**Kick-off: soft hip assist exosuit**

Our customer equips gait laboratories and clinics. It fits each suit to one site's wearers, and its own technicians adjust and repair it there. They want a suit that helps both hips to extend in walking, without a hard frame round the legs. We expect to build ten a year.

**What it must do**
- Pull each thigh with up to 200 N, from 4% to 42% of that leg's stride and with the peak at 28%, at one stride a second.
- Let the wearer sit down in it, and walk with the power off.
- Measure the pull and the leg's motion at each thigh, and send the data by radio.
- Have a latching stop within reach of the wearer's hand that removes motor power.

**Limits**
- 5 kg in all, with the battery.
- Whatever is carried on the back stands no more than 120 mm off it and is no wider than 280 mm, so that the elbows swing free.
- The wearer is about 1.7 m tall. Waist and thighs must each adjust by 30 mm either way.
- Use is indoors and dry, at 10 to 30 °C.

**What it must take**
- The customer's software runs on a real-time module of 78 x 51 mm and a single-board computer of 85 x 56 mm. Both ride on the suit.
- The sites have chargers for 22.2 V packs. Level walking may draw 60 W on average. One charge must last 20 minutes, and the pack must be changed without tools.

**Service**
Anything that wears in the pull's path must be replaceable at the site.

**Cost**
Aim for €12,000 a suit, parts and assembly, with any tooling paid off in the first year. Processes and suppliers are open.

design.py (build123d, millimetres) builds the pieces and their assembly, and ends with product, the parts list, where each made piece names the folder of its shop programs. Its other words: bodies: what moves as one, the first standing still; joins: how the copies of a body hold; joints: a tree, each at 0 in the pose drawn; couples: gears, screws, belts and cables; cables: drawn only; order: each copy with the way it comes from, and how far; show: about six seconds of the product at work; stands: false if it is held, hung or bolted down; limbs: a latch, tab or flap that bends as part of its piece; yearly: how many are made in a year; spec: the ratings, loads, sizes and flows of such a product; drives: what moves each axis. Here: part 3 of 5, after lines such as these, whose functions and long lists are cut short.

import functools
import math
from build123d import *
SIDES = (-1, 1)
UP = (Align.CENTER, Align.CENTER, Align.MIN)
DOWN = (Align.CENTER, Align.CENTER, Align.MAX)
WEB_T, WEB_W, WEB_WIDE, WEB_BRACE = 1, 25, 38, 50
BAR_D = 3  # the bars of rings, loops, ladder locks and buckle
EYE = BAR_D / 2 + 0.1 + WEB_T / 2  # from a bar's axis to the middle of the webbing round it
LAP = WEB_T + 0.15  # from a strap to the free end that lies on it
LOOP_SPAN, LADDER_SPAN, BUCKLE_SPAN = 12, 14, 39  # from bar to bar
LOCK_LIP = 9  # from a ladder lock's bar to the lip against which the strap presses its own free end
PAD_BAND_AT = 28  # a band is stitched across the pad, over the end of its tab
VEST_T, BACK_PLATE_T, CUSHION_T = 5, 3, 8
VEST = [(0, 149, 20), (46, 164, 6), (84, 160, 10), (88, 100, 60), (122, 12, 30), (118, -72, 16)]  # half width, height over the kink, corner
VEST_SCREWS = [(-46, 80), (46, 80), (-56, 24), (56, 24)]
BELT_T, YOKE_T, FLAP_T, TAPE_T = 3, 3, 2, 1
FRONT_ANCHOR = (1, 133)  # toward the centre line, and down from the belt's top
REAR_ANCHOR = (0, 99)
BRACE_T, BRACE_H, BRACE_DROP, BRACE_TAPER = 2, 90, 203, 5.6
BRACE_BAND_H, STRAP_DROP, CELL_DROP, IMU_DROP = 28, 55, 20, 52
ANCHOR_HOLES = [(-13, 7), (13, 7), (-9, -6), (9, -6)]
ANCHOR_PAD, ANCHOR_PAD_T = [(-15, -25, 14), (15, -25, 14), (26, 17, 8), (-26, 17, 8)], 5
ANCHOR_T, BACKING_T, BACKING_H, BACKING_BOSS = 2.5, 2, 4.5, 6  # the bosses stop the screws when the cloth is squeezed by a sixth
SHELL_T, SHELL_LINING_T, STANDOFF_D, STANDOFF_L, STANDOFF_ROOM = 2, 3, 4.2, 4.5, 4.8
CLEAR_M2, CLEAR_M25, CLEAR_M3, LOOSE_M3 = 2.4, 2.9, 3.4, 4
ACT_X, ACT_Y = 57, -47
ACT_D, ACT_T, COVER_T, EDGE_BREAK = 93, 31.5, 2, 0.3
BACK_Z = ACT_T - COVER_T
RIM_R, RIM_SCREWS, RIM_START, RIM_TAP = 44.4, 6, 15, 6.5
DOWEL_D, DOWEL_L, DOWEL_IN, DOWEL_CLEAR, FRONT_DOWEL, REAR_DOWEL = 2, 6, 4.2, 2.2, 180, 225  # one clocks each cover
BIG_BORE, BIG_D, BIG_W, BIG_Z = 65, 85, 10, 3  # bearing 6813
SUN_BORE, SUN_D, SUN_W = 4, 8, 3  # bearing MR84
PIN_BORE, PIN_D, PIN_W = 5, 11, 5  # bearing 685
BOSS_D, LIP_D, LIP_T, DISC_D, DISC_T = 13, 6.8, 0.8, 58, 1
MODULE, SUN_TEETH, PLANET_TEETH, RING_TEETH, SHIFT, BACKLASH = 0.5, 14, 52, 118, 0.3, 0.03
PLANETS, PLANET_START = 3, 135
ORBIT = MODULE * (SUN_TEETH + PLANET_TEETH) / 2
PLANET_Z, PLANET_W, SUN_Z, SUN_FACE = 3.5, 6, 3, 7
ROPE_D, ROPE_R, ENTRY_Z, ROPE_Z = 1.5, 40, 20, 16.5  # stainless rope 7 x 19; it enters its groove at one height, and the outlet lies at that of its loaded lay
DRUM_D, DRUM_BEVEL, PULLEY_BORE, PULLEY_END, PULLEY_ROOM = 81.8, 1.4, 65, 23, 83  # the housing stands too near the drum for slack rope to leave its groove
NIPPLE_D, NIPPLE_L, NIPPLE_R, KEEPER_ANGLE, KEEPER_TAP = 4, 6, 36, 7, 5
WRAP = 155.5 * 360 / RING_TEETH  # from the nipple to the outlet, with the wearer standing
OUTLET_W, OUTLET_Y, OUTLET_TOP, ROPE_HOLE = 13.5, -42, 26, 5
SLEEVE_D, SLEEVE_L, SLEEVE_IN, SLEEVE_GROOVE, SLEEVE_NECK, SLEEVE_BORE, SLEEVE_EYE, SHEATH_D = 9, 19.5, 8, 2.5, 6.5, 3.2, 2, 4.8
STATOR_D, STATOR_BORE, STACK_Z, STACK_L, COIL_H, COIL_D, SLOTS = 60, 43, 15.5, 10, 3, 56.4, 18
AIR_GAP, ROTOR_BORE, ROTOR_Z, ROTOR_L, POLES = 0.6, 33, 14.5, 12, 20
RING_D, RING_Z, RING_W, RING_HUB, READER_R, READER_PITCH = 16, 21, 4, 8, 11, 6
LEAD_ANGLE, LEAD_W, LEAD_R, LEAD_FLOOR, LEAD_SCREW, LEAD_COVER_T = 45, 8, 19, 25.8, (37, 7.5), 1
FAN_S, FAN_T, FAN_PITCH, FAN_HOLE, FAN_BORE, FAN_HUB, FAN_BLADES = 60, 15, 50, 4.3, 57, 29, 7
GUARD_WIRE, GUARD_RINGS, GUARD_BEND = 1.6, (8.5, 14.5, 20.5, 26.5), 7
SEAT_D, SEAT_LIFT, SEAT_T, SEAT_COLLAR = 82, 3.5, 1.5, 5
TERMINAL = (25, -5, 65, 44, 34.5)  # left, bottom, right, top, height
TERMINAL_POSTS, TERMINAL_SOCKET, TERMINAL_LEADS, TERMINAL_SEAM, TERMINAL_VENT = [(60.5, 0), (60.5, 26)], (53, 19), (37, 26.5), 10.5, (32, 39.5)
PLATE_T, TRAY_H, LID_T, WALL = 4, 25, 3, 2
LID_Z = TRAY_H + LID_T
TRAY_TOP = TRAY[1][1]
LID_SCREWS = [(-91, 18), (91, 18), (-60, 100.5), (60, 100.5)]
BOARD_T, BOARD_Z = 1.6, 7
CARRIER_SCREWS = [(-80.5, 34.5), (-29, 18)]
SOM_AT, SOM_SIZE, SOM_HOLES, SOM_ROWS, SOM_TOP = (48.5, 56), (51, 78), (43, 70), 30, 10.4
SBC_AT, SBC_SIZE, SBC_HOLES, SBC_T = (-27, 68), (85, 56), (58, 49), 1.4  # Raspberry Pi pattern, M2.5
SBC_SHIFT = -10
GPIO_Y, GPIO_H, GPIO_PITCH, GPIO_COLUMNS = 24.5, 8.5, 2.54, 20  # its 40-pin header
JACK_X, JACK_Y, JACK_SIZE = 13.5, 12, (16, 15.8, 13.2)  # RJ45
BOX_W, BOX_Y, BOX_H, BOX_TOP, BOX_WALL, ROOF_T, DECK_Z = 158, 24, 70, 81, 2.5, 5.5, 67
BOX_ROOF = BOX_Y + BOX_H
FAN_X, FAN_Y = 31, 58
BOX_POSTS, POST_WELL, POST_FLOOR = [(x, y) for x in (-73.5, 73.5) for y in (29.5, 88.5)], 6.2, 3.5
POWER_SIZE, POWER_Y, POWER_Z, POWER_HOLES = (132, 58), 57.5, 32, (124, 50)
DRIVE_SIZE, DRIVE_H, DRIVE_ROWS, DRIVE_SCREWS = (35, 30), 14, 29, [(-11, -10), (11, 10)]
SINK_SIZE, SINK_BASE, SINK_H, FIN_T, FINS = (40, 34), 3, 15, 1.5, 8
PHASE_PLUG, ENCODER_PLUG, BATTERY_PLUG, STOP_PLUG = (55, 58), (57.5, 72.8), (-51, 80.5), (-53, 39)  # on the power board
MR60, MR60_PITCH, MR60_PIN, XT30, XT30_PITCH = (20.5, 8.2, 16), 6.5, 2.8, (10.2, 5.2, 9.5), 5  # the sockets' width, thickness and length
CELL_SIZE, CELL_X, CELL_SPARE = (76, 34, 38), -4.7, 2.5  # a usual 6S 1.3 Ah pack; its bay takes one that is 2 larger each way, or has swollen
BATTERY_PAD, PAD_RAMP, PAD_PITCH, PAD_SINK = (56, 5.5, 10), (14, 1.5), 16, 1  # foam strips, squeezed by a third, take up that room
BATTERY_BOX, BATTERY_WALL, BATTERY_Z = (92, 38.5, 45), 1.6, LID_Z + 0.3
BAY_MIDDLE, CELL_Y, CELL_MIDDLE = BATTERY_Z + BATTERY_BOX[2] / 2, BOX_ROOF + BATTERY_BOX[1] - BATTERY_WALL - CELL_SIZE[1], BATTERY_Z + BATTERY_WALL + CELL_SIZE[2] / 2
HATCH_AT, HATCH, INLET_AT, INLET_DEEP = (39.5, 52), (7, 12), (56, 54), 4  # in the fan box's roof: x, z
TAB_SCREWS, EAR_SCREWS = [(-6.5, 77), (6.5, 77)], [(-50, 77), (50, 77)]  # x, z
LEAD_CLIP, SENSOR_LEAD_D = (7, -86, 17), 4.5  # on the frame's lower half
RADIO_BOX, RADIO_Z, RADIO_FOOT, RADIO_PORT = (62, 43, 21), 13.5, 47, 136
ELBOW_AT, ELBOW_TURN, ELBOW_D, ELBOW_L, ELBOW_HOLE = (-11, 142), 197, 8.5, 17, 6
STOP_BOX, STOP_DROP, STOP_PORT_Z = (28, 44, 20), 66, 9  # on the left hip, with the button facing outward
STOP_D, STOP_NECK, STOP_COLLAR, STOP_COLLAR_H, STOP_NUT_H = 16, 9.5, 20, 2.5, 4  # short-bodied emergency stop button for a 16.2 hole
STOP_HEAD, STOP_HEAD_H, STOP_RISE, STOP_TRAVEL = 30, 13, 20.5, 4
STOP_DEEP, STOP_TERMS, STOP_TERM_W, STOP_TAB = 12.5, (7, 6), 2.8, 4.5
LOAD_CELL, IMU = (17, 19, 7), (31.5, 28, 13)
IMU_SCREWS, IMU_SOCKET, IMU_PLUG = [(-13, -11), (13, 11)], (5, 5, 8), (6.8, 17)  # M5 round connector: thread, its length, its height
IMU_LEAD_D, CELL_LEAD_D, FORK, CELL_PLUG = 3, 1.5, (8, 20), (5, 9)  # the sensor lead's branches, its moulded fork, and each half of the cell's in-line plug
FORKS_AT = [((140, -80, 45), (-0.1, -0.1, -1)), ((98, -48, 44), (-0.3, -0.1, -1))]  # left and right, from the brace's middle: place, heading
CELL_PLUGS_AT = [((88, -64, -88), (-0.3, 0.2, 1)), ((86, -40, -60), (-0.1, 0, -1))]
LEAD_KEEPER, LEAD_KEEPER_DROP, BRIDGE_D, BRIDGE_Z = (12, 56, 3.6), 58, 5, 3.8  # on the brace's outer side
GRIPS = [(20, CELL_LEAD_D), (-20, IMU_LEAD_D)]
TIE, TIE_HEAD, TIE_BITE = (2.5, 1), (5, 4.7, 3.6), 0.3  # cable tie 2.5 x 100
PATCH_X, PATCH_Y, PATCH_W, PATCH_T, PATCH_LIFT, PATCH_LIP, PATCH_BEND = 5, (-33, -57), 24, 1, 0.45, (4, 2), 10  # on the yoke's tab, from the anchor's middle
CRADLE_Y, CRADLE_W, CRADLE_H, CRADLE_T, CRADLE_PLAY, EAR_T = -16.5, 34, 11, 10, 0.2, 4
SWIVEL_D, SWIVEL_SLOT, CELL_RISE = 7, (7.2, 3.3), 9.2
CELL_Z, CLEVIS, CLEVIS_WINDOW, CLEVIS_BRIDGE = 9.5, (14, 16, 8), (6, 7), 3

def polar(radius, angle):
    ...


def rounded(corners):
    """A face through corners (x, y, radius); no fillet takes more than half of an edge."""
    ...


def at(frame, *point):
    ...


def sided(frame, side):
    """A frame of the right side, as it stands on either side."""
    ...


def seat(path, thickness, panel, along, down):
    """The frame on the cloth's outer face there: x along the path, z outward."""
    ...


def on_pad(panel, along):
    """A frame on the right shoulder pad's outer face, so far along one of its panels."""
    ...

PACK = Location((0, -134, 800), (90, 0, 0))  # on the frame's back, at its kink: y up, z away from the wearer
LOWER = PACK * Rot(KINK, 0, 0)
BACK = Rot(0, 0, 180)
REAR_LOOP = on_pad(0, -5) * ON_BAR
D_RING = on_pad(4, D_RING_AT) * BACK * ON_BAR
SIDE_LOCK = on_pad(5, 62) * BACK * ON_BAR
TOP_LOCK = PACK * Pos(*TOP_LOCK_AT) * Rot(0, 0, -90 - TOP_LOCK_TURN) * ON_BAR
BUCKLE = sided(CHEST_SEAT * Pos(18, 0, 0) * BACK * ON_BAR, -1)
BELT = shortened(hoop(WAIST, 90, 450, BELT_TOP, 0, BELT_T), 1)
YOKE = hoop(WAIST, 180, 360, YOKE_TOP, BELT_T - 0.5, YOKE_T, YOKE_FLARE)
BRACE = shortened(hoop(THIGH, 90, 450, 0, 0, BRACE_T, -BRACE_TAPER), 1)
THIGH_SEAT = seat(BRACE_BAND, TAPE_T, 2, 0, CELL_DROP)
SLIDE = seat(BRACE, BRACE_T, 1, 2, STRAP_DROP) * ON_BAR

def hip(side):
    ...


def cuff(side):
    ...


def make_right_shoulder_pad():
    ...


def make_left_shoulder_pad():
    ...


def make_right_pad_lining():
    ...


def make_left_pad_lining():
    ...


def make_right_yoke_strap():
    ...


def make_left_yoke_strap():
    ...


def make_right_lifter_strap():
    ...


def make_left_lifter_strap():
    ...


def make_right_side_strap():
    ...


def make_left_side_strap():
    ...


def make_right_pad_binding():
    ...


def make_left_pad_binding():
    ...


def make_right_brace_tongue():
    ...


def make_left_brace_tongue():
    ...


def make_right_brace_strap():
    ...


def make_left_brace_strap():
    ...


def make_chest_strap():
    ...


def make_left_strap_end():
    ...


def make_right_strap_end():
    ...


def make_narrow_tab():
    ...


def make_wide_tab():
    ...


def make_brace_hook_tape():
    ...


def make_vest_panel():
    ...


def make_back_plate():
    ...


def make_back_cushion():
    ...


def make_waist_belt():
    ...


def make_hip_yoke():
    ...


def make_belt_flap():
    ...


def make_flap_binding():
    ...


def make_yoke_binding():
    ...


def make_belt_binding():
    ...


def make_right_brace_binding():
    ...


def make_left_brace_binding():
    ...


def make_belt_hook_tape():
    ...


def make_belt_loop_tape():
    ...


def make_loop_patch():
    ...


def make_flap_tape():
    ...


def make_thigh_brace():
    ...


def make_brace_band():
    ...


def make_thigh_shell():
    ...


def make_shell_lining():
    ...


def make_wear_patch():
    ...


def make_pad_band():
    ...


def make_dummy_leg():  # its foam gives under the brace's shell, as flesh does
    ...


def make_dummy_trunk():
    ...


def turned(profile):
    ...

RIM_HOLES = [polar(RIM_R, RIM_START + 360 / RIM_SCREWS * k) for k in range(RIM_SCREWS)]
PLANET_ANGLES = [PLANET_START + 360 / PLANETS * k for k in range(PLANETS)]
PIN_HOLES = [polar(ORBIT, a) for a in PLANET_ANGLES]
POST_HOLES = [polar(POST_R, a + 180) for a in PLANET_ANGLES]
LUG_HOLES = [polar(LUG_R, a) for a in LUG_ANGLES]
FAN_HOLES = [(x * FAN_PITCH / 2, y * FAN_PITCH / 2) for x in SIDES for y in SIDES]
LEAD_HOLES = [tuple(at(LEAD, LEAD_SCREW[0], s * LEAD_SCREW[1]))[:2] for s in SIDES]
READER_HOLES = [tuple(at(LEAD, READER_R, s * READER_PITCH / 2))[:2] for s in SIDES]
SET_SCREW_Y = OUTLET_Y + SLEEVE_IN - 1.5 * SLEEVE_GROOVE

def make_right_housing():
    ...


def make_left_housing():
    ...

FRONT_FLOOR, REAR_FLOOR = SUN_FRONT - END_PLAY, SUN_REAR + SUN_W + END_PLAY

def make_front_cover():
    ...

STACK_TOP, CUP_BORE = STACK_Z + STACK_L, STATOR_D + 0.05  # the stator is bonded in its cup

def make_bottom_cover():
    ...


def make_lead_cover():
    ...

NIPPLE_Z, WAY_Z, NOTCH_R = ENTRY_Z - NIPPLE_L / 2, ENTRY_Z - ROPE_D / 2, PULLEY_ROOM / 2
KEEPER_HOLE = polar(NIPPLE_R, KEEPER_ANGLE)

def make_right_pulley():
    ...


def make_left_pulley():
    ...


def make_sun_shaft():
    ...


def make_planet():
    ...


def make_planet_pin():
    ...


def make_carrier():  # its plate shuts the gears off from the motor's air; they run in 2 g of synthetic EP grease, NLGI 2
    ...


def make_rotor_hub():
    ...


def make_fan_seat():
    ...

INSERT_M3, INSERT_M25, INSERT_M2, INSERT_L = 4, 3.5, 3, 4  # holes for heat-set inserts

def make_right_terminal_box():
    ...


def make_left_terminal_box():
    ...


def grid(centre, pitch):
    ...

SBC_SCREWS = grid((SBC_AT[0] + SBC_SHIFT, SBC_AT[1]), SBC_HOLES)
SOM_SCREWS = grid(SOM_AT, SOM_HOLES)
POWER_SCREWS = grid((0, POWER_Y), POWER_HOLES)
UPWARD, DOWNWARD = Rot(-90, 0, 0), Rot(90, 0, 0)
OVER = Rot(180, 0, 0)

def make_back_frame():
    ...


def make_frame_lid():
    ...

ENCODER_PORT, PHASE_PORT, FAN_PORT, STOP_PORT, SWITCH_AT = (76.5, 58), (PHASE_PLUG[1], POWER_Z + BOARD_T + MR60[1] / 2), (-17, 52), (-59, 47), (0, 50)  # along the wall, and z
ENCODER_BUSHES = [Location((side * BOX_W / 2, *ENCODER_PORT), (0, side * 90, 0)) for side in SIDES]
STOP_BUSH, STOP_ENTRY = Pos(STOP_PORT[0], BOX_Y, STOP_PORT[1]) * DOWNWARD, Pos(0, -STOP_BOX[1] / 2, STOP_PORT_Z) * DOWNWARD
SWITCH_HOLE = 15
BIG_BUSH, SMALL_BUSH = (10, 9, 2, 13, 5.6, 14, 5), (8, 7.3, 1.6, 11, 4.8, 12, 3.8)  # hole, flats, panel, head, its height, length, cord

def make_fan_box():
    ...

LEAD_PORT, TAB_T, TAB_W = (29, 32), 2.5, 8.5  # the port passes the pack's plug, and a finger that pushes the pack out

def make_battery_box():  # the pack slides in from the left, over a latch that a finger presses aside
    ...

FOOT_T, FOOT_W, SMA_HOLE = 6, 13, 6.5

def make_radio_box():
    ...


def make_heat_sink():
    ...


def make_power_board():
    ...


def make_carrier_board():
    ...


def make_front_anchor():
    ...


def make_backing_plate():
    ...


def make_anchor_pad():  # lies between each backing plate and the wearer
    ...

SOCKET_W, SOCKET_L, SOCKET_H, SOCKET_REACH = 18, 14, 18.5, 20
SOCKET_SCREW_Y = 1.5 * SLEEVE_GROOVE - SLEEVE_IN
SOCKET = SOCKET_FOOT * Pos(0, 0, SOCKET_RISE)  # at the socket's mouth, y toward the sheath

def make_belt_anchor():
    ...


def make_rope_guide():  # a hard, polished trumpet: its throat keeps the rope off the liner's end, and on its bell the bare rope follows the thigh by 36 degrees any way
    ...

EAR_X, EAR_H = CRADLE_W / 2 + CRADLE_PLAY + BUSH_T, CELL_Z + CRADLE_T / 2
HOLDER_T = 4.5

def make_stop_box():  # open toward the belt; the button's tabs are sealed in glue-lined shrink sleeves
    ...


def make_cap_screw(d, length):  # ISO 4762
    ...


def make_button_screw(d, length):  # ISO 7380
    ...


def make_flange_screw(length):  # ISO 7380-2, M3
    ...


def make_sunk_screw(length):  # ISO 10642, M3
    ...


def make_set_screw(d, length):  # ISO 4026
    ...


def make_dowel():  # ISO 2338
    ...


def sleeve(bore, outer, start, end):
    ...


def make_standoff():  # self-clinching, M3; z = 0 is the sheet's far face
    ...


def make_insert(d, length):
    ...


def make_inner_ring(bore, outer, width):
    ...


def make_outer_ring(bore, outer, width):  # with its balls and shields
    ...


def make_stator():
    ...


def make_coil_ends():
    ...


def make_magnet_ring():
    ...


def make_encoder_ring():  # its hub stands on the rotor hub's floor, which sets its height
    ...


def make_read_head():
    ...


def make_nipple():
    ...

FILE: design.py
def make_sheath_sleeve():  # z = 0 is the end that seats; the other end is drawn as crimped on the sheath, whose coil and 2.4 liner both end on the shoulder round the eye
    r, neck, g = SLEEVE_D / 2, SLEEVE_NECK / 2, SLEEVE_GROOVE
    crimp = [(r, SLEEVE_L - 8), (r - 0.6, SLEEVE_L - 7.4), (r - 0.6, SLEEVE_L - 2.1), (r, SLEEVE_L - 1.5)]
    return turned([(SLEEVE_BORE / 2, 0), (r, 0, 0.3), (r, g - 0.3), (neck, g - 0.3), (neck, 2 * g + 0.3), (r, 2 * g + 0.3), *crimp, (r, SLEEVE_L, 0.5),
                   (SHEATH_D / 2, SLEEVE_L), (SHEATH_D / 2, SLEEVE_IN), (SLEEVE_EYE / 2, SLEEVE_IN), (SLEEVE_EYE / 2, SLEEVE_IN - 1), (SLEEVE_BORE / 2, SLEEVE_IN - 2)])


FAN_ARM = 2.4


def make_fan_frame():
    with BuildPart() as frame:
        with BuildSketch():
            RectangleRounded(FAN_S, FAN_S, 4.2)
            Circle(FAN_BORE / 2, mode=Mode.SUBTRACT)
            with Locations(*FAN_HOLES):
                Circle(FAN_HOLE / 2, mode=Mode.SUBTRACT)
        extrude(amount=FAN_T)
        Cylinder(FAN_HUB / 2, FAN_ARM, align=UP)
        with PolarLocations((FAN_BORE + FAN_HUB) / 4, 3, -90):
            Box((FAN_BORE - FAN_HUB) / 2 + 1, 3.8, FAN_ARM, align=UP)
    return frame.part


def make_fan_rotor():
    low, high = FAN_ARM + 0.3, FAN_T - 0.5
    with BuildPart() as blade:
        for r, lean in ((FAN_HUB / 2 - 2, 48), (FAN_BORE / 2 - 3.2, 32)):
            half = 0.42 * (high - low) / math.sin(math.radians(lean))
            with BuildSketch(Plane((r, 0, (low + high) / 2), (0, *polar(1, lean)), (1, 0, 0))):
                Rectangle(2 * half, 0.9)
        loft()
    with BuildPart() as rotor:
        with Locations((0, 0, low)):
            Cylinder(FAN_HUB / 2, high - low, align=UP)
        fillet(rotor.edges().group_by(Axis.Z)[-1], 1.2)
        with PolarLocations(0, FAN_BLADES):
            add(blade.part)
    return rotor.part


def make_fan_guard():
    r, reach = GUARD_WIRE / 2, FAN_PITCH / 2 - 2
    with BuildPart() as stay:  # each of two wires runs from an eye to the middle, and back out to the next eye
        with BuildLine() as line:
            FilletPolyline((reach, reach), (0, 0), (reach, -reach), radius=GUARD_BEND)
        with BuildSketch(Plane((reach, reach, 0), z_dir=(1, 1, 0))):
            Circle(r - 0.05)
        sweep(path=line.wire())
    with BuildPart() as guard:
        with Locations(*[(x, y, r) for x, y in FAN_HOLES]):
            Cylinder(4, GUARD_WIRE)
            Cylinder(FAN_HOLE / 2 - 0.4, GUARD_WIRE, mode=Mode.SUBTRACT)
        with Locations((0, 0, r)), PolarLocations(0, 2):
            add(stay.part)
        with Locations((0, 0, 2.4 * r)):
            for ring in GUARD_RINGS:
                Torus(ring, r)
    return guard.part


def make_gx_socket():  # GX12; the panel's back lies on z = 0
    return turned([(0, -10), (3.5, -10), (3.5, -6.5), (6, -6.5), (6, -2), (7.5, -2), (7.5, 0), (6, 0), (6, 9.5, 0.4), (4.8, 9.5), (4.8, 1), (0, 1)])


def panel_nut(across, bore, height):
    with BuildPart() as nut:
        with BuildSketch():
            RegularPolygon(across / 2, 6, major_radius=False)
            Circle(bore / 2, mode=Mode.SUBTRACT)
        extrude(amount=height)
    return nut.part


def make_gx_nut():
    return panel_nut(14, 12, 2)


def gx_plug(length):
    return turned([(0, 1), (4.65, 1), (4.65, 9.5), (6, 9.5), (6, 4.5), (7.5, 4.5, 0.4), (7.5, 13, 0.6), (6, 13), (6, length - 4), (4, length), (0, length)])


PLUG_L, SHORT_PLUG_L, BOOT_L = 34, 20, 22


def make_motor_plug():
    return gx_plug(PLUG_L)


def make_radio_plug():
    return gx_plug(SHORT_PLUG_L)


def make_plug_boot():
    return turned([(4, 0), (6, -4), (6, -6), (7.2, -6), (7, 4), (3.8, BOOT_L - 6), (3.6, BOOT_L), (2.6, BOOT_L), (2.6, 0)])


JACK_DEEP, PLUG_W, PLUG_H = 12, 11.7, 8


def make_sensor_socket():  # RJ45, shielded; its mouth is at y = 0
    with BuildPart() as jack:
        Box(*JACK_SIZE, align=(Align.CENTER, Align.MIN, Align.MIN))
        with Locations((0, 0, 2)):
            Box(PLUG_W + 0.2, JACK_DEEP, PLUG_H + 0.2, align=(Align.CENTER, Align.MIN, Align.MIN), mode=Mode.SUBTRACT)
            with Locations((0, 2, PLUG_H)):  # the latch drops in behind the mouth
                Box(6.4, 6, 1.4, align=(Align.CENTER, Align.MIN, Align.MIN), mode=Mode.SUBTRACT)
    return jack.part


RJ_OUT, RJ_BOOT = 10, 12  # a short boot, which clears the actuator as the plug is drawn out


def make_sensor_plug():
    with BuildPart() as plug:
        with Locations((0, -RJ_OUT, 2.1)):
            Box(PLUG_W, RJ_OUT + JACK_DEEP, PLUG_H, align=(Align.CENTER, Align.MIN, Align.MIN))
        with BuildSketch(Plane.YZ):
            Polygon((2.1, PLUG_H + 2), (7, PLUG_H + 2), (2.1, PLUG_H + 2.7), align=None)
        extrude(amount=3, both=True)
    return plug.part


def make_sensor_boot():
    with BuildPart() as boot:
        for y, width, height in ((RJ_OUT, 13, 10), (RJ_OUT + 4, 12, 9.6), (RJ_OUT + RJ_BOOT, 7, 7)):
            with BuildSketch(Plane.XZ.offset(y)):
                with Locations((0, 2.1 + PLUG_H / 2)):
                    RectangleRounded(width, height, 3)
        loft(ruled=True)
    return boot.part


def make_controller_module():  # with its mezzanine connectors, spacers and heat spreader
    with BuildPart() as module:
        with GridLocations(*SOM_HOLES, 2, 2):
            Cylinder(2.6, 6, align=UP)
        with GridLocations(SOM_ROWS, 0, 2, 1):
            Box(4, 28, 6, align=UP)
        with Locations((0, 0, 6)):
            Box(*SOM_SIZE, SOM_TOP - 6, align=UP)
        with Locations((0, 0, SOM_TOP)):
            with GridLocations(4, 0, 9, 1):
                Box(1.5, 60, 3, align=UP)
        with GridLocations(*SOM_HOLES, 2, 2):
            Cylinder(CLEAR_M25 / 2, SOM_TOP, align=UP, mode=Mode.SUBTRACT)
    return module.part


def make_computer():
    with BuildPart() as computer:
        with BuildSketch():
            RectangleRounded(*SBC_SIZE, 3)
            with Locations(*grid((SBC_SHIFT, 0), SBC_HOLES)):
                Circle(1.35, mode=Mode.SUBTRACT)
        extrude(amount=SBC_T)
        for x, y, size in ((33.5, -19, (17, 13, 15.5)), (33.5, -1, (17, 13, 15.5)), (33, 17.5, (21, 16, 13.5)), (SBC_SHIFT, GPIO_Y, (51, 5, GPIO_H)), (-13, 4, (15, 15, 2.4)),
                           (2, 4, (10, 15, 1)), (-31, -24.5, (9, 7, 3.2)), (-16.5, -24.5, (7, 7, 3)), (-3, -24.5, (7, 7, 3)), (-30, 14, (11, 13, 1.6))):
            with Locations((x, y, SBC_T)):
                Box(*size, align=UP)
    return computer.part


def make_servo_drive():
    with BuildPart() as drive:
        with GridLocations(DRIVE_ROWS, 0, 2, 1):
            Box(4, 26, 3, align=UP)
        with Locations((0, 0, 3)):
            Box(*DRIVE_SIZE, DRIVE_H - 3, align=UP)
        with Locations(*[(x, y, DRIVE_H) for x, y in DRIVE_SCREWS]):
            Cylinder(1, 5, align=DOWN, mode=Mode.SUBTRACT)
    return drive.part


def make_battery():
    with BuildPart() as battery:
        Box(*CELL_SIZE, align=(Align.CENTER, Align.MIN, Align.CENTER))
        fillet(battery.edges(), 2)
    return battery.part


def battery_pad_outline():
    (length, height, _), (ramp, toe) = BATTERY_PAD, PAD_RAMP
    return rounded([(-length / 2, 0, 0.5), (length / 2, 0, 0.5), (length / 2, height, 1), (ramp - length / 2, height, 10), (-length / 2, toe, 0.5)])


def make_battery_pad():  # the pack rides up its ramp
    outline = battery_pad_outline()
    with BuildPart() as pad:
        extrude(outline, BATTERY_PAD[2])
    return pad.part


def make_fuse_holder():
    with BuildPart() as holder:
        Box(24, 13, 12)
        with Locations((0, 9, 0)):
            Box(27, 7, 14)
        fillet(holder.edges().filter_by(Axis.Y), 1.5)
        with Locations((0, -3, 6)):
            Box(12, 4, 2)
    return holder.part


PLUG_NOSE, PLUG_GRIP = 6, 10

def make_power_socket(width, thickness, length):  # z = 0 is its mouth; two bevels key it
    with BuildPart() as socket:
        Box(width, thickness, length, align=DOWN)
        chamfer(socket.edges().filter_by(Axis.Z).group_by(Axis.X)[0], thickness / 4)
        with BuildSketch():
            SlotOverall(width - 1.6, thickness - 1.4)
        extrude(amount=-PLUG_NOSE, mode=Mode.SUBTRACT)
    return socket.part


def make_power_plug(width, thickness):
    with BuildPart() as plug:
        Box(width, thickness, PLUG_GRIP, align=UP)
        chamfer(plug.edges().filter_by(Axis.Z).group_by(Axis.X)[0], thickness / 4)
        with BuildSketch():
            SlotOverall(width - 1.6, thickness - 1.4)
        extrude(amount=-PLUG_NOSE)
    return plug.part


SPLICE_D, SPLICE_L = 3.6, 13


def make_splice():
    return sleeve(SPLICE_D - 0.6, SPLICE_D, -SPLICE_L / 2, SPLICE_L / 2)


def make_lead_elbow():  # z = 0 is the panel's face; the lead leaves along x
    r = ELBOW_HOLE / 2
    stem = turned([(0, -WALL - 2), (r - 0.4, -WALL - 2), (r + 0.5, -WALL), (r, -WALL), (r, 0), (ELBOW_D / 2, 0), (ELBOW_D / 2, ELBOW_D / 2), (0, ELBOW_D / 2)])
    with BuildPart() as elbow:
        add(stem)
        with Locations((0, 0, ELBOW_D / 2)):
            Sphere(ELBOW_D / 2)
            Cone(ELBOW_D / 2 - 0.1, ELBOW_D / 2 - 0.8, ELBOW_L, rotation=(0, 90, 0), align=UP)
    return elbow.part


def make_radio_module():  # z = 0 is the shoulder of its SMA jack
    with BuildPart() as radio:
        with Locations((0, -12, -2)):
            Box(9, 32, 30, align=DOWN)
        Cylinder(4, 2, align=DOWN)
        Cylinder(3.175, 9, align=UP)
    return radio.part


def make_sma_nut():
    return panel_nut(8, 6.35, 2)


def make_aerial_ring():
    return turned([(3.175, 0), (4.2, 0, 0.3), (4.2, 8, 0.3), (0, 8), (0, 4.5), (3.175, 4.5)])


def make_aerial():
    with BuildPart() as aerial:
        Cylinder(4, 23, align=UP)
        fillet(aerial.edges().group_by(Axis.Z)[-1], 3)
    return aerial.part


def make_main_switch():
    r = SWITCH_HOLE / 2 - 0.15
    body = turned([(0, -12), (r, -12), (r, 0), (9, 0), (9, 1.8, 0.6), (0, 1.8)])
    with BuildPart() as switch:
        add(body)
        with BuildSketch(Plane.XZ):  # sprung wings
            for s in SIDES:
                with BuildLine():
                    Polyline((s * (r - 1), -BOX_WALL - 0.05), (s * (r + 0.7), -BOX_WALL - 0.05), (s * (r - 0.4), -11), (s * (r - 1), -11), close=True)
                make_face()
        extrude(amount=1.5, both=True)
        with Locations(Location((0, 0, 1.8), (10, 0, 0))):
            Cylinder(6, 2.6)
        with Locations((0, 3.5, -12), (0, -3.5, -12)):
            Box(4.8, 0.8, 7, align=DOWN)
    return switch.part


def make_stop_button():
    with BuildPart() as body:
        Cylinder(STOP_COLLAR / 2, STOP_COLLAR_H, align=UP)
        fillet(body.edges().group_by(Axis.Z)[-1], 1.2)
        Cylinder(STOP_D / 2, STOP_NECK, align=DOWN)
        with Locations((0, 0, STOP_COLLAR_H)):
            Cylinder(0.41 * STOP_D + 0.15, 2 * STOP_TRAVEL + 2, mode=Mode.SUBTRACT)  # the head's stem slides here
    return body.part


def make_stop_head():
    with BuildPart() as head:
        with Locations((0, 0, STOP_RISE)):
            Cylinder(STOP_HEAD / 2, STOP_HEAD_H, align=DOWN)
        fillet(head.edges().group_by(Axis.Z)[-1], STOP_HEAD_H / 2)
        fillet(head.edges().group_by(Axis.Z)[0], 1.5)
        with Locations((0, 0, STOP_COLLAR_H - 0.8)):
            Cylinder(0.41 * STOP_D, STOP_RISE - STOP_COLLAR_H - 2, align=UP)
        with BuildSketch(Plane.XY.offset(STOP_RISE)):  # arrows that show the way to turn
            for angle in (0, 120, 240):
                SlotArc(CenterArc((0, 0), 0.19 * STOP_HEAD, angle, 60), 0.035 * STOP_HEAD)
                with Locations(Location(polar(0.19 * STOP_HEAD, angle), angle + 30)):
                    RegularPolygon(0.07 * STOP_HEAD, 3)
        extrude(amount=-0.7, mode=Mode.SUBTRACT)
    return head.part


def make_stop_contacts():
    with BuildPart() as contacts:
        with Locations((0, 0, -STOP_NECK)):
            Cylinder(STOP_D / 2 - 0.7, STOP_DEEP - STOP_NECK, align=DOWN)
        with Locations((0, 0, -STOP_DEEP)):
            with GridLocations(*STOP_TERMS, 2, 2):
                Box(STOP_TERM_W, 0.5, STOP_TAB, align=DOWN)
    return contacts.part


def make_bush(hole, flats, panel, head, high, length, cord):  # strain relief, drawn shut
    barb = turned([(cord / 2, high - length), (hole / 2 - 0.9, high - length), (hole / 2 + 0.5, -panel - 0.1), (hole / 2 - 0.1, -panel - 0.1), (hole / 2 - 0.1, 0), (cord / 2, 0)])
    with BuildPart() as bush:
        add(barb)
        Box(head, flats - 0.2, 2 * length, mode=Mode.INTERSECT)
        with BuildSketch():
            Circle(head / 2)
            Rectangle(head, flats + 2.4, mode=Mode.INTERSECT)
            Circle(cord / 2, mode=Mode.SUBTRACT)
        extrude(amount=high)
        with Locations((0, 0, high - length)):
            Box(0.8, head, length - high, align=UP, mode=Mode.SUBTRACT)
    return bush.part


def make_stop_nut():
    with BuildPart() as nut:
        with Locations((0, 0, -WALL)):
            Cylinder(STOP_COLLAR / 2, STOP_NUT_H, align=DOWN)
            with PolarLocations(STOP_COLLAR / 2, 12):
                Cylinder(1, STOP_NUT_H, align=DOWN, mode=Mode.SUBTRACT)
            Cylinder(STOP_D / 2, STOP_NUT_H, align=DOWN, mode=Mode.SUBTRACT)
    return nut.part


def make_load_cell():  # an S beam; y is the line of pull
    width, height, depth = LOAD_CELL
    with BuildPart() as cell:
        Box(*LOAD_CELL, align=(Align.CENTER, Align.MIN, Align.CENTER))
        with Locations((2.5, 6), (-2.5, height - 6)):
            Box(width - 5, 0.8, depth, mode=Mode.SUBTRACT)
        with Locations(Pos(0, 0, 0) * UPWARD, Pos(0, height, 0) * DOWNWARD):
            Cylinder(1.5, 6, align=UP, mode=Mode.SUBTRACT)
    return cell.part


def make_imu():
    with BuildPart() as imu:
        with BuildSketch():
            RectangleRounded(*IMU[:2], 2)
        extrude(amount=IMU[2])
        chamfer(imu.faces().sort_by(Axis.Z)[-1].edges(), 0.8)
        with Locations(*[(x, y, 3) for x, y in grid((0, 0), (28, 24))]):
            Box(7, 7, IMU[2], align=UP, mode=Mode.SUBTRACT)
        with Locations(*IMU_SCREWS):
            Cylinder(CLEAR_M2 / 2, 3, align=UP, mode=Mode.SUBTRACT)
        with Locations(Pos(0, IMU[1] / 2, IMU_SOCKET[2]) * UPWARD):
            Cylinder(IMU_SOCKET[0] / 2, IMU_SOCKET[1], align=UP)
    return imu.part


def make_imu_plug():  # z = 0 is the foot of its socket
    (thread_d, deep, _), (d, length) = IMU_SOCKET, IMU_PLUG
    return turned([(0, deep), (thread_d / 2, deep), (thread_d / 2, 1), (d / 2, 1, 0.3), (d / 2, 7, 0.3), (d / 2 - 0.4, 7), (d / 2 - 0.4, 12), (IMU_LEAD_D / 2 + 0.5, length), (0, length)])


def make_lead_fork():  # the lead comes in at z = 0
    d, length = FORK
    return turned([(0, 0), (SENSOR_LEAD_D / 2 + 0.5, 0), (d / 2, length / 2), (d / 2, length, 0.6), (0, length)])


def make_cell_socket():  # z = 0 is where the halves meet; a pull of about 15 N parts them
    r, length = CELL_PLUG[0] / 2, CELL_PLUG[1]
    return turned([(0, -length), (r - 1, -length), (r, 3 - length), (r, 0), (r - 0.7, 0), (r - 0.7, -4), (0, -4)])


def make_cell_plug():
    r, length = CELL_PLUG[0] / 2, CELL_PLUG[1]
    return turned([(0, -4), (r - 0.7, -4, 0.3), (r - 0.7, 0), (r, 0), (r, length - 3), (r - 1, length), (0, length)])


def make_cable_tie():  # drawn tight round y, its tail cut flush
    (width, thickness), r = TIE, BRIDGE_D / 2
    with BuildPart() as tie:
        with Locations((-r - thickness / 2, 0, -r)):
            Box(*TIE_HEAD, align=DOWN)
        fillet(tie.edges().filter_by(Axis.Z), 1)
        with BuildSketch(Plane.XZ):
            Circle(r + thickness)
            Rectangle(r + thickness, r + thickness, align=Align.MAX)
            Circle(r, mode=Mode.SUBTRACT)
            Rectangle(r, r, align=Align.MAX, mode=Mode.SUBTRACT)
        extrude(amount=width / 2, both=True)
    return tie.part


def wire_frame(corners):
    """A ring of round wire through corners (x, y, radius)."""
    line = rounded(corners).outer_wire()
    with BuildPart() as ring:
        with BuildSketch(Plane(line @ 0, z_dir=line % 0)):
            Circle(BAR_D / 2)
        sweep(path=line)
    return ring.part


def make_d_ring():
    half = WEB_W / 2 + 3
    return wire_frame([(0, -half, 2.5), (0, half, 2.5), (-23, half, 11), (-23, -half, 11)])


def make_strap_loop(width):
    half = width / 2 + 3
    return wire_frame([(0, -half, 2.5), (0, half, 2.5), (-LOOP_SPAN, half, 2.5), (-LOOP_SPAN, -half, 2.5)])


def make_edge_clip():  # for a lead at the vest's neck
    with BuildPart() as clip:
        Box(14, 14, VEST_T + 3)
        fillet(clip.edges().filter_by(Axis.X), 1.2)
        with Locations((0, -2, 0)):
            Box(14, 14, VEST_T, mode=Mode.SUBTRACT)
        with Locations((0, 2, VEST_T / 2 + 1.5)):
            Box(7, 9, 3.5, align=UP)
            Cylinder(2, 9, rotation=(90, 0, 0), mode=Mode.SUBTRACT)
    return clip.part


HARDWARE_W, HARDWARE_FOOT, LIP_Z = WEB_W + 7, -2.4, LAP + WEB_T / 2 - EYE - 0.15


def make_ladder_lock():
    with BuildPart() as lock:
        with BuildSketch(Plane.XY.offset(HARDWARE_FOOT)):
            add(rounded([(3, -HARDWARE_W / 2, 1), (3, HARDWARE_W / 2, 1), (-27, HARDWARE_W / 2, 5), (-27, -HARDWARE_W / 2, 5)]))
            Rectangle(60, WEB_W + 1, mode=Mode.SUBTRACT)
        extrude(amount=7)
        with BuildSketch(Plane.XY.offset(HARDWARE_FOOT + 5)):  # finger tab
            add(rounded([(-19, -HARDWARE_W / 2 + 1, 0), (-19, HARDWARE_W / 2 - 1, 0), (-28, HARDWARE_W / 2 - 1, 4), (-33, 0, 20), (-28, 1 - HARDWARE_W / 2, 4)]))
            with Locations((-27, 0)):
                Circle(1.6, mode=Mode.SUBTRACT)
        extrude(amount=2.5)
        with Locations((0, 0), (-LADDER_SPAN, 0)):
            Cylinder(BAR_D / 2, WEB_W + 2, rotation=(90, 0, 0))
        with Locations((-LADDER_SPAN - LOCK_LIP - 2, 0, LIP_Z)):
            Box(2, WEB_W + 2, 4, align=UP)
    return lock.part


MOUTH = -27  # where the buckle's halves meet


def buckle_end(bar, start, end):
    with BuildPart() as half:
        with BuildSketch(Plane.XY.offset(HARDWARE_FOOT)):
            with Locations(((start + end) / 2, 0)):
                RectangleRounded(abs(end - start), HARDWARE_W, 1.5)
            with Locations((bar, 0)):
                Rectangle(9, WEB_W + 1, mode=Mode.SUBTRACT)
        extrude(amount=8)
        with Locations((bar, 0)):
            Cylinder(BAR_D / 2, WEB_W + 2, rotation=(90, 0, 0))
    return half.part


def make_buckle_socket():
    blank = buckle_end(0, 3, MOUTH)
    with BuildPart() as socket:
        add(blank)
        with BuildSketch():
            with Locations(*[(MOUTH + 12, s * (HARDWARE_W / 2 + 3)) for s in SIDES]):
                Ellipse(8, 8.5)
        extrude(amount=8, both=True, mode=Mode.SUBTRACT)
        with Locations((MOUTH, 0, HARDWARE_FOOT + 4)):
            Box(20, 26, 5.2, align=(Align.MIN, Align.CENTER, Align.CENTER), mode=Mode.SUBTRACT)
    return socket.part


def make_buckle_plug():
    blank = buckle_end(-BUCKLE_SPAN, MOUTH - 0.1, -BUCKLE_SPAN - LOCK_LIP - 2)
    with BuildPart() as plug:
        add(blank)
        with Locations((-BUCKLE_SPAN - BAR_D, 0, LIP_Z)):  # a ladder lock's lip is left over the strap
            Box(LOCK_LIP, WEB_W + 1, 4, align=(Align.MAX, Align.CENTER, Align.MAX), mode=Mode.SUBTRACT)
            Box(LOCK_LIP - BAR_D, WEB_W + 1, 14, align=(Align.MAX, Align.CENTER, Align.CENTER), mode=Mode.SUBTRACT)
        with BuildSketch(Plane.XY.offset(HARDWARE_FOOT + 1.6)):
            for s in SIDES:  # prongs, each with a shoulder behind the socket's mouth
                with BuildLine():
                    Polyline([(MOUTH + x, s * y) for x, y in ((-1, 10), (-1, 12.8), (6, 12.8), (6, 14.5), (12, 14.5), (19, 9), (19, 7), (10, 10))], close=True)
                make_face()
        extrude(amount=4.8)
    return plug.part


# ---- Where the pieces sit
def actuator(side):
    return LOWER * Pos(side * ACT_X, ACT_Y, PLATE_T)


def clocked(side, angle):
    """The actuator's frame turned to an angle on the right, and to its mirror image on the left."""
    return actuator(side) * Rot(0, 0, angle if side > 0 else 180 - angle)


def both(place):
    return [place(side) for side in SIDES]


def on(frames, holes, z=0, turn=Location()):
    return [frame * Pos(x, y, z) * turn for frame in frames for x, y in holes]


AXIS = [(0, 0)]
ACTUATORS = both(actuator)
FRONTS = both(lambda side: clocked(side, PLANET_START) * Rot(0, 0, -PLANET_START))
LEADS = both(lambda side: clocked(side, LEAD_ANGLE))
BACKS = [frame * Rot(0, 0, -LEAD_ANGLE) for frame in LEADS]
PULLEYS = both(lambda side: actuator(side) * Rot(0, 0, side * WRAP))
PLANET_SEATS = [clocked(side, a) * Pos(ORBIT, 0, PLANET_Z) * Rot(0, 0, side * (180 + a * SUN_TEETH) / PLANET_TEETH) for side in SIDES for a in PLANET_ANGLES]
SUN_BEARINGS = [frame * Pos(0, 0, z) for frame in ACTUATORS for z in (FRONT_FLOOR, REAR_FLOOR - SUN_W)]
DOWELS = [clocked(side, a) * Pos(RIM_R, 0, z) for side in SIDES for a, z in ((FRONT_DOWEL, COVER_T + DOWEL_IN - DOWEL_L), (REAR_DOWEL, BACK_Z - DOWEL_IN))]
COILS = [frame * place for frame in ACTUATORS for place in (Pos(0, 0, STACK_Z) * OVER, Pos(0, 0, STACK_TOP))]
OUTLETS = both(lambda side: actuator(side) * Pos(side * ROPE_R, OUTLET_Y + SLEEVE_IN, ROPE_Z) * DOWNWARD)
SET_SCREWS = both(lambda side: actuator(side) * Pos(side * ROPE_R, SET_SCREW_Y, ROPE_Z + SLEEVE_NECK / 2 + 5))
TERMINAL_FEET = [actuator(side) * Pos(side * x, y) * OVER for side in SIDES for x, y in TERMINAL_POSTS]
MOTOR_SOCKETS = both(lambda side: actuator(side) * Pos(side * TERMINAL_SOCKET[0], TERMINAL[3] - WALL, TERMINAL_SOCKET[1]) * UPWARD)
FAN_SEATS = both(lambda side: clocked(side, 180 - LEAD_ANGLE) * Pos(0, 0, ACT_T) * Rot(0, 0, 90))
MOTOR_FANS = on(FAN_SEATS, AXIS, SEAT_LIFT + SEAT_T)
BOX_FANS = both(lambda side: PACK * Pos(side * FAN_X, FAN_Y, DECK_Z))
CARRIER_TOP, POWER_TOP = BOARD_Z + BOARD_T, POWER_Z + BOARD_T
JACKS = both(lambda side: PACK * Pos(side * JACK_X, JACK_Y, CARRIER_TOP))
DRIVES = both(lambda side: PACK * Pos(side * FAN_X, FAN_Y, POWER_TOP))
PHASE_SOCKETS = both(lambda side: PACK * Pos(side * (PHASE_PLUG[0] + MR60[2] - 3), *PHASE_PORT) * Rot(0, side * 90, 90))
BATTERY = PACK * Pos(CELL_X, CELL_Y, CELL_MIDDLE)
BATTERY_PADS = [PACK * seating * Pos(0, 0, (s * PAD_PITCH - BATTERY_PAD[2]) / 2) for seating in (  # under the pack, and opposite the latch
    Pos(CELL_X, BOX_ROOF - PAD_SINK, CELL_MIDDLE), Pos(CELL_X, CELL_Y + CELL_SIZE[1] / 2, BATTERY_Z + BATTERY_BOX[2] - BATTERY_WALL) * UPWARD) for s in SIDES]
BATTERY_INLET = PACK * Pos(INLET_AT[0], BOX_ROOF - INLET_DEEP + XT30[2], INLET_AT[1]) * UPWARD * Rot(0, 0, -90)
ELBOW = PACK * Pos(*ELBOW_AT, RADIO_Z + RADIO_BOX[2] / 2) * Rot(0, 0, ELBOW_TURN)
SPLICES = [LOWER * Pos(x, y, 63) * Rot(0, 0, heading) * Rot(0, 90, 0) for x, y, heading in ((-41, -3, -128), (-28, 0, -88), (14, -47, 30))]  # on the motor fans' leads
TABS = [PACK * Pos(x, BOX_ROOF, z) * UPWARD for x, z in TAB_SCREWS + EAR_SCREWS]
FUSE = PACK * Pos(80, 116, 40) * Rot(0, 0, 20)
SWITCH = PACK * Pos(SWITCH_AT[0], BOX_Y, SWITCH_AT[1]) * DOWNWARD
RADIO_FEET = both(lambda side: PACK * Pos(side * RADIO_FOOT, TRAY_TOP, RADIO_Z) * UPWARD)
RADIO_SOCKET = PACK * Pos(WALL - RADIO_BOX[0] / 2, RADIO_PORT, RADIO_Z) * Rot(0, -90, 0)
RADIO = PACK * Pos(RADIO_BOX[0] / 2 - WALL, RADIO_PORT + 4, RADIO_Z) * Rot(0, 90, 0)
GX_SOCKETS = MOTOR_SOCKETS + [RADIO_SOCKET]
M3_INSERTS = {  # by the printed piece that they are melted into
    "Back frame-1": on(FRONTS, LUG_HOLES) + on([PACK], LID_SCREWS, TRAY_H) + on([PACK], VEST_SCREWS, PLATE_T) + RADIO_FEET,
    "Fan box-1": on(BOX_FANS, FAN_HOLES), "Frame lid-1": on([PACK], BOX_POSTS, LID_Z),
    "Left terminal box-1": TERMINAL_FEET[:2], "Right terminal box-1": TERMINAL_FEET[2:]}
M25_INSERTS = {"Back frame-1": on([PACK], SBC_SCREWS + SOM_SCREWS + CARRIER_SCREWS, BOARD_Z), "Frame lid-1": on([PACK], POWER_SCREWS, POWER_Z), "Fan box-1": TABS}
BOARD_SCREWS = on([PACK], CARRIER_SCREWS, CARRIER_TOP) + on([PACK], SBC_SCREWS, BOARD_Z + SBC_T) + on([PACK], POWER_SCREWS, POWER_TOP) + on(TABS, AXIS, TAB_T)

REAR_LOOPS, D_RINGS, SIDE_LOCKS, TOP_LOCKS, SLIDES = ([sided(frame, side) for side in SIDES] for frame in (REAR_LOOP, D_RING, SIDE_LOCK, TOP_LOCK, cuff(1) * SLIDE))
PAD_BANDS = both(lambda side: sided(on_pad(0, PAD_BAND_AT), side))
STRAP_ENDS = both(lambda side: sided(PACK * Pos(98, 24, -VEST_T - WEB_T / 2) * Rot(0, 0, -12), side))
EDGE_CLIP = PACK * Pos(*VEST[0][:2], -VEST_T / 2) * Rot(0, 0, math.degrees(math.atan2(VEST[1][1] - VEST[0][1], VEST[1][0]))) * Pos(26, -5)
FRONT_ANCHORS = [seat(BELT, BELT_T, panel, side * FRONT_ANCHOR[0], FRONT_ANCHOR[1]) for side, panel in zip(SIDES, (1, len(BELT) - 3))]
BELT_ANCHORS = [seat(YOKE, YOKE_T, panel, *REAR_ANCHOR) for panel in (3, 5)]
THIGH_ANCHORS = both(lambda side: cuff(side) * THIGH_SEAT)
ANCHORS = FRONT_ANCHORS + BELT_ANCHORS + THIGH_ANCHORS
INLETS = [frame * SOCKET * Pos(0, -SLEEVE_IN) * UPWARD for frame in BELT_ANCHORS]
INLET_SCREWS = [frame * SOCKET * Pos(-SLEEVE_NECK / 2 - 5, SOCKET_SCREW_Y) * Rot(0, -90, 0) for frame in BELT_ANCHORS]
GUIDES = [frame * SOCKET * Pos(0, -SOCKET_L) * DOWNWARD for frame in BELT_ANCHORS]
PATCHES = [frame * Pos(side * PATCH_X, 0) for side, frame in zip(SIDES, BELT_ANCHORS)]
CRESTS = [at(frame, 0, PATCH_Y[1] + 1, PATCH_LIFT + PATCH_T + ROPE_D / 2) for frame in PATCHES]  # where the rope leaves them
PIVOTS = on(THIGH_ANCHORS, [(0, CRADLE_Y)], CELL_Z)
PULLS = [Plane(frame).to_local_coords(end).normalized() for frame, end in zip(PIVOTS, CRESTS)]
NODS, LEANS = [math.degrees(math.atan2(pull.Z, pull.Y)) for pull in PULLS], [-math.degrees(math.asin(pull.X)) for pull in PULLS]
CRADLES = [frame * Rot(nod, 0, 0) * UPWARD for frame, nod in zip(PIVOTS, NODS)]
SWIVELS = [frame * DOWNWARD * Rot(0, 0, lean) for frame, lean in zip(CRADLES, LEANS)]
CRADLE_ENDS = [frame * Pos(side * CRADLE_W / 2, 0) * Rot(0, side * 90, 0) for frame in CRADLES for side in SIDES]
EARS = [frame * Pos(side * EAR_X, 0) * Rot(0, -side * 90, 0) for frame in PIVOTS for side in SIDES]
LOAD_CELLS = on(SWIVELS, [(0, CELL_RISE)])
CLEVISES = on(LOAD_CELLS, [(0, LOAD_CELL[1])])
NIPPLES = [frame * Pos(side * NIPPLE_R, 0, NIPPLE_Z) for side, frame in zip(SIDES, PULLEYS)]
KEEPERS = [frame * Pos(side * KEEPER_HOLE[0], KEEPER_HOLE[1], PULLEY_END) for side, frame in zip(SIDES, PULLEYS)]
IMU_HOLDERS = both(lambda side: cuff(side) * BACK * seat(BRACE, BRACE_T, 4, 0, IMU_DROP) * Pos(0, 0, WEB_T))
IMUS = on(IMU_HOLDERS, AXIS, HOLDER_T)
IMU_PLUGS = on(IMUS, [(0, IMU[1] / 2)], IMU_SOCKET[2], UPWARD)
LEAD_KEEPERS = both(lambda side: cuff(side) * seat(BRACE, BRACE_T, 4 + side, 0, LEAD_KEEPER_DROP))
TIES = [frame * Pos(0, y, BRIDGE_Z) * Plane((0, 0, 0), (0, 0, -1), (0, math.copysign(1, y), 0)).location for frame in LEAD_KEEPERS for y, _ in GRIPS]
FORKS, CELL_PLUGS = ([sided(cuff(1) * Plane(place, z_dir=heading).location, side) for side, (place, heading) in zip(SIDES, rows)] for rows in (FORKS_AT, CELL_PLUGS_AT))
STOP_SEAT = seat(BELT, BELT_T, 5, 0, STOP_DROP)
STOP = STOP_SEAT * Pos(0, 0, STOP_BOX[2])
BIG_BUSHES = [PACK * frame for frame in ENCODER_BUSHES]
SMALL_BUSHES = [PACK * STOP_BUSH, STOP_SEAT * STOP_ENTRY]


def placed(piece, frames):
    return [frame * piece for frame in frames]


if __name__ == "__main__":
    assembly = Compound(children=[
        Location() * make_dummy_trunk(),  # Dummy trunk-1
        *placed(make_dummy_leg(), both(hip)),  # Dummy leg
        ACTUATORS[0] * make_left_housing(),  # Left housing-1
        ACTUATORS[1] * make_right_housing(),  # Right housing-1
        *placed(make_front_cover(), FRONTS),  # Front cover
        *placed(make_bottom_cover(), BACKS),  # Bottom cover
        *placed(make_lead_cover(), on(LEADS, AXIS, ACT_T)),  # Lead cover
        PULLEYS[0] * make_left_pulley(),  # Left pulley-1
        PULLEYS[1] * make_right_pulley(),  # Right pulley-1
        *placed(make_sun_shaft(), ACTUATORS),  # Sun shaft
        *placed(make_planet(), PLANET_SEATS),  # Planet
        *placed(make_planet_pin(), on(FRONTS, PIN_HOLES)),  # Planet pin
        *placed(make_carrier(), FRONTS),  # Carrier
        *placed(make_rotor_hub(), ACTUATORS),  # Rotor hub
        *placed(make_inner_ring(BIG_BORE, BIG_D, BIG_W), on(ACTUATORS, AXIS, BIG_Z)),  # Pulley bearing inner
        *placed(make_outer_ring(BIG_BORE, BIG_D, BIG_W), on(ACTUATORS, AXIS, BIG_Z)),  # Pulley bearing outer
        *placed(make_inner_ring(SUN_BORE, SUN_D, SUN_W), SUN_BEARINGS),  # Sun bearing inner
        *placed(make_outer_ring(SUN_BORE, SUN_D, SUN_W), SUN_BEARINGS),  # Sun bearing outer
        *placed(make_inner_ring(PIN_BORE, PIN_D, PIN_W), PLANET_SEATS),  # Planet bearing inner
        *placed(make_outer_ring(PIN_BORE, PIN_D, PIN_W), PLANET_SEATS),  # Planet bearing outer
        *placed(make_stator(), on(ACTUATORS, AXIS, STACK_Z)),  # Motor stator
        *placed(make_coil_ends(), COILS),  # Motor winding
        *placed(make_magnet_ring(), on(ACTUATORS, AXIS, ROTOR_Z)),  # Motor rotor
        *placed(make_encoder_ring(), on(ACTUATORS, AXIS, RING_Z)),  # Encoder ring
        *placed(make_read_head(), on(LEADS, AXIS, BACK_Z)),  # Encoder head
        *placed(make_cap_screw(2, 6), on(FRONTS, RIM_HOLES, 0, OVER) + on(BACKS, RIM_HOLES, ACT_T)),  # Rim screw
        *placed(make_cap_screw(2, 6), on(BACKS, READER_HOLES, ACT_T)),  # Encoder screw
        *placed(make_cap_screw(2, 4), on(BACKS, LEAD_HOLES, ACT_T + LEAD_COVER_T)),  # Lead cover screw
        *placed(make_sunk_screw(10), on(FRONTS, POST_HOLES, -DISC_T, OVER)),  # Carrier screw
        *placed(make_dowel(), DOWELS),  # Cover dowel
        *placed(make_nipple(), NIPPLES),  # Rope nipple
        *placed(make_flange_screw(4), KEEPERS),  # Keeper screw
        *placed(make_sheath_sleeve(), OUTLETS + INLETS),  # Sheath sleeve
        *placed(make_set_screw(3, 5), SET_SCREWS),  # Outlet set screw
        *placed(make_button_screw(3, 6), on(FRONTS, LUG_HOLES, COVER_T)),  # Lug screw
        ACTUATORS[0] * make_left_terminal_box(),  # Left terminal box-1
        ACTUATORS[1] * make_right_terminal_box(),  # Right terminal box-1
        *placed(make_sunk_screw(8), on(TERMINAL_FEET, AXIS, PLATE_T)),  # Box screw
        *placed(make_cap_screw(3, 8), on([PACK], BOX_POSTS, LID_Z + POST_FLOOR)),  # Fan box screw
        *placed(make_gx_socket(), GX_SOCKETS),  # Round socket
        *placed(make_gx_nut(), on(GX_SOCKETS, AXIS, WALL)),  # Socket nut
        *placed(make_motor_plug(), MOTOR_SOCKETS),  # Encoder plug
        *placed(make_plug_boot(), on(MOTOR_SOCKETS, AXIS, PLUG_L)),  # Plug boot
        *placed(make_fan_seat(), FAN_SEATS),  # Fan seat
        *placed(make_fan_frame(), MOTOR_FANS + BOX_FANS),  # Fan frame
        *placed(make_fan_rotor(), MOTOR_FANS + BOX_FANS),  # Fan rotor
        *placed(make_fan_guard(), on(MOTOR_FANS, AXIS, FAN_T)),  # Black fan guard
        *placed(make_fan_guard(), on(BOX_FANS, AXIS, FAN_T)),  # Bright fan guard
        *placed(make_button_screw(3, 25), on(MOTOR_FANS, FAN_HOLES, FAN_T + GUARD_WIRE)),  # Motor fan screw
        *placed(make_button_screw(3, 20), on(BOX_FANS, FAN_HOLES, FAN_T + GUARD_WIRE)),  # Box fan screw
        PACK * make_back_frame(),  # Back frame-1
        PACK * Pos(0, 0, TRAY_H) * make_frame_lid(),  # Frame lid-1
        PACK * make_fan_box(),  # Fan box-1
        PACK * make_battery_box(),  # Battery box-1
        PACK * make_radio_box(),  # Radio box-1
        *placed(make_insert(3, INSERT_L), sum(M3_INSERTS.values(), [])),  # Insert M3
        *placed(make_insert(2.5, INSERT_L), sum(M25_INSERTS.values(), [])),  # Insert M2.5
        *placed(make_button_screw(3, 8), on([PACK], LID_SCREWS, LID_Z)),  # Lid screw
        *placed(make_button_screw(3, 10), on(RADIO_FEET, AXIS, FOOT_T)),  # Radio screw
        *placed(make_cap_screw(2.5, 6), BOARD_SCREWS),  # Board screw

        PACK * Pos(0, 0, BOARD_Z) * make_carrier_board(),  # Carrier board-1
        PACK * Pos(*SOM_AT, CARRIER_TOP) * make_controller_module(),  # Controller module-1
        *placed(make_cap_screw(2.5, 16), on([PACK], SOM_SCREWS, CARRIER_TOP + SOM_TOP)),  # Module screw
        PACK * Pos(*SBC_AT, BOARD_Z) * make_computer(),  # Computer-1
        *placed(make_sensor_socket(), JACKS),  # Sensor socket
        *placed(make_sensor_plug(), JACKS),  # Sensor plug
        *placed(make_sensor_boot(), JACKS),  # Sensor boot
        PACK * Pos(0, 0, POWER_Z) * make_power_board(),  # Power board-1
        *placed(make_servo_drive(), DRIVES),  # Servo drive
        *placed(make_heat_sink(), on(DRIVES, AXIS, DRIVE_H)),  # Heat sink
        *placed(make_cap_screw(2, 6), on(DRIVES, DRIVE_SCREWS, DRIVE_H + SINK_BASE)),  # Heat sink screw
        *placed(make_power_socket(*MR60), PHASE_SOCKETS),  # Phase socket
        *placed(make_power_plug(*MR60[:2]), PHASE_SOCKETS),  # Phase plug
        BATTERY_INLET * make_power_socket(*XT30),  # Battery socket-1
        BATTERY_INLET * make_power_plug(*XT30[:2]),  # Battery plug-1
        *placed(make_splice(), SPLICES),  # Splice sleeve
        SWITCH * make_main_switch(),  # Main switch-1
        BATTERY * make_battery(),  # Battery-1
        *placed(make_battery_pad(), BATTERY_PADS),  # Battery pad
        FUSE * make_fuse_holder(),  # Fuse holder-1
        RADIO_SOCKET * make_radio_plug(),  # Radio plug-1
        ELBOW * make_lead_elbow(),  # Radio lead elbow-1
        RADIO * make_radio_module(),  # Radio module-1
        RADIO * Pos(0, 0, WALL) * make_sma_nut(),  # Aerial nut-1
        RADIO * Pos(0, 0, 4.5) * make_aerial_ring(),  # Aerial ring-1
        RADIO * Pos(0, 0, 12.5) * make_aerial(),  # Aerial-1
        Location() * make_vest_panel(),  # Vest panel-1
        Location() * make_back_plate(),  # Back plate-1
        Location() * make_back_cushion(),  # Back cushion-1
        *placed(make_button_screw(3, 12), on([PACK], VEST_SCREWS, -VEST_T - BACK_PLATE_T, OVER)),  # Vest screw
        Location() * make_left_shoulder_pad(),  # Left shoulder pad-1
        Location() * make_right_shoulder_pad(),  # Right shoulder pad-1
        Location() * make_left_pad_lining(),  # Left pad lining-1
        Location() * make_right_pad_lining(),  # Right pad lining-1
        Location() * make_left_yoke_strap(),  # Left yoke strap-1
        Location() * make_right_yoke_strap(),  # Right yoke strap-1
        Location() * make_left_lifter_strap(),  # Left lifter strap-1
        Location() * make_right_lifter_strap(),  # Right lifter strap-1
        Location() * make_left_side_strap(),  # Left side strap-1
        Location() * make_right_side_strap(),  # Right side strap-1
        Location() * make_left_pad_binding(),  # Left pad binding-1
        Location() * make_right_pad_binding(),  # Right pad binding-1
        *placed(make_pad_band(), PAD_BANDS),  # Pad band
        Location() * make_chest_strap(),  # Chest strap-1
        STRAP_ENDS[0] * make_left_strap_end(),  # Left strap end-1
        STRAP_ENDS[1] * make_right_strap_end(),  # Right strap end-1
        EDGE_CLIP * make_edge_clip(),  # Edge clip-1
        *placed(make_narrow_tab(), D_RINGS + SIDE_LOCKS + TOP_LOCKS + [BUCKLE]),  # Narrow tab
        *placed(make_wide_tab(), REAR_LOOPS),  # Wide tab
        *placed(make_d_ring(), D_RINGS),  # D ring
        *placed(make_ladder_lock(), SIDE_LOCKS + TOP_LOCKS),  # Ladder lock
        *placed(make_strap_loop(WEB_WIDE), REAR_LOOPS),  # Shoulder loop
        BUCKLE * make_buckle_socket(),  # Buckle socket-1
        BUCKLE * make_buckle_plug(),  # Buckle plug-1
        Location() * make_waist_belt(),  # Waist belt-1
        Location() * make_hip_yoke(),  # Hip yoke-1
        Location() * make_belt_flap(),  # Belt flap-1
        Location() * make_yoke_binding(),  # Yoke binding-1
        Location() * make_flap_binding(),  # Flap binding-1
        Location() * make_belt_binding(),  # Belt binding-1
        Location() * make_belt_hook_tape(),  # Belt hook tape-1
        Location() * make_belt_loop_tape(),  # Belt loop tape-1
        Location() * make_loop_patch(),  # Loop patch-1
        Location() * make_flap_tape(),  # Flap tape-1
        *placed(make_front_anchor(), FRONT_ANCHORS),  # Front anchor
        *placed(make_belt_anchor(), BELT_ANCHORS),  # Belt anchor
        *placed(make_rope_guide(), GUIDES),  # Rope guide
        *placed(make_set_screw(3, 5), INLET_SCREWS),  # Anchor set screw
        *placed(make_wear_patch(), PATCHES),  # Wear patch
        *placed(make_backing_plate(), on(FRONT_ANCHORS + BELT_ANCHORS, AXIS, -BACKING_H)),  # Backing plate
        *placed(make_anchor_pad(), on(FRONT_ANCHORS + BELT_ANCHORS, AXIS, -BACKING_H - ANCHOR_PAD_T)),  # Anchor pad
        *placed(make_button_screw(3, 6), on(ANCHORS, ANCHOR_HOLES, ANCHOR_T)),  # Anchor screw
        STOP_SEAT * make_stop_box(),  # Stop box-1
        STOP * make_stop_button(),  # Stop button-1
        STOP * make_stop_head(),  # Stop head-1
        STOP * make_stop_contacts(),  # Stop contacts-1
        *placed(make_bush(*SMALL_BUSH), SMALL_BUSHES),  # Stop lead bushing
        *placed(make_bush(*BIG_BUSH), BIG_BUSHES),  # Encoder lead bushing
        STOP * make_stop_nut(),  # Stop nut-1
        *placed(make_thigh_brace(), both(cuff)),  # Thigh brace
        *placed(make_brace_band(), both(cuff)),  # Brace band
        *placed(make_left_brace_binding(), both(cuff)),  # Left brace binding
        *placed(make_right_brace_binding(), both(cuff)),  # Right brace binding
        *placed(make_thigh_shell(), both(cuff)),  # Thigh shell
        *placed(make_standoff(), on(THIGH_ANCHORS, ANCHOR_HOLES, -STANDOFF_L)),  # Shell standoff
        *placed(make_shell_lining(), both(cuff)),  # Shell lining
        cuff(-1) * make_left_brace_strap(),  # Left brace strap-1
        cuff(1) * make_right_brace_strap(),  # Right brace strap-1
        cuff(-1) * make_left_brace_tongue(),  # Left brace tongue-1
        cuff(1) * make_right_brace_tongue(),  # Right brace tongue-1
        *placed(make_brace_hook_tape(), [cuff(-1) * Rot(0, 0, 135), cuff(1)]),  # Brace hook tape
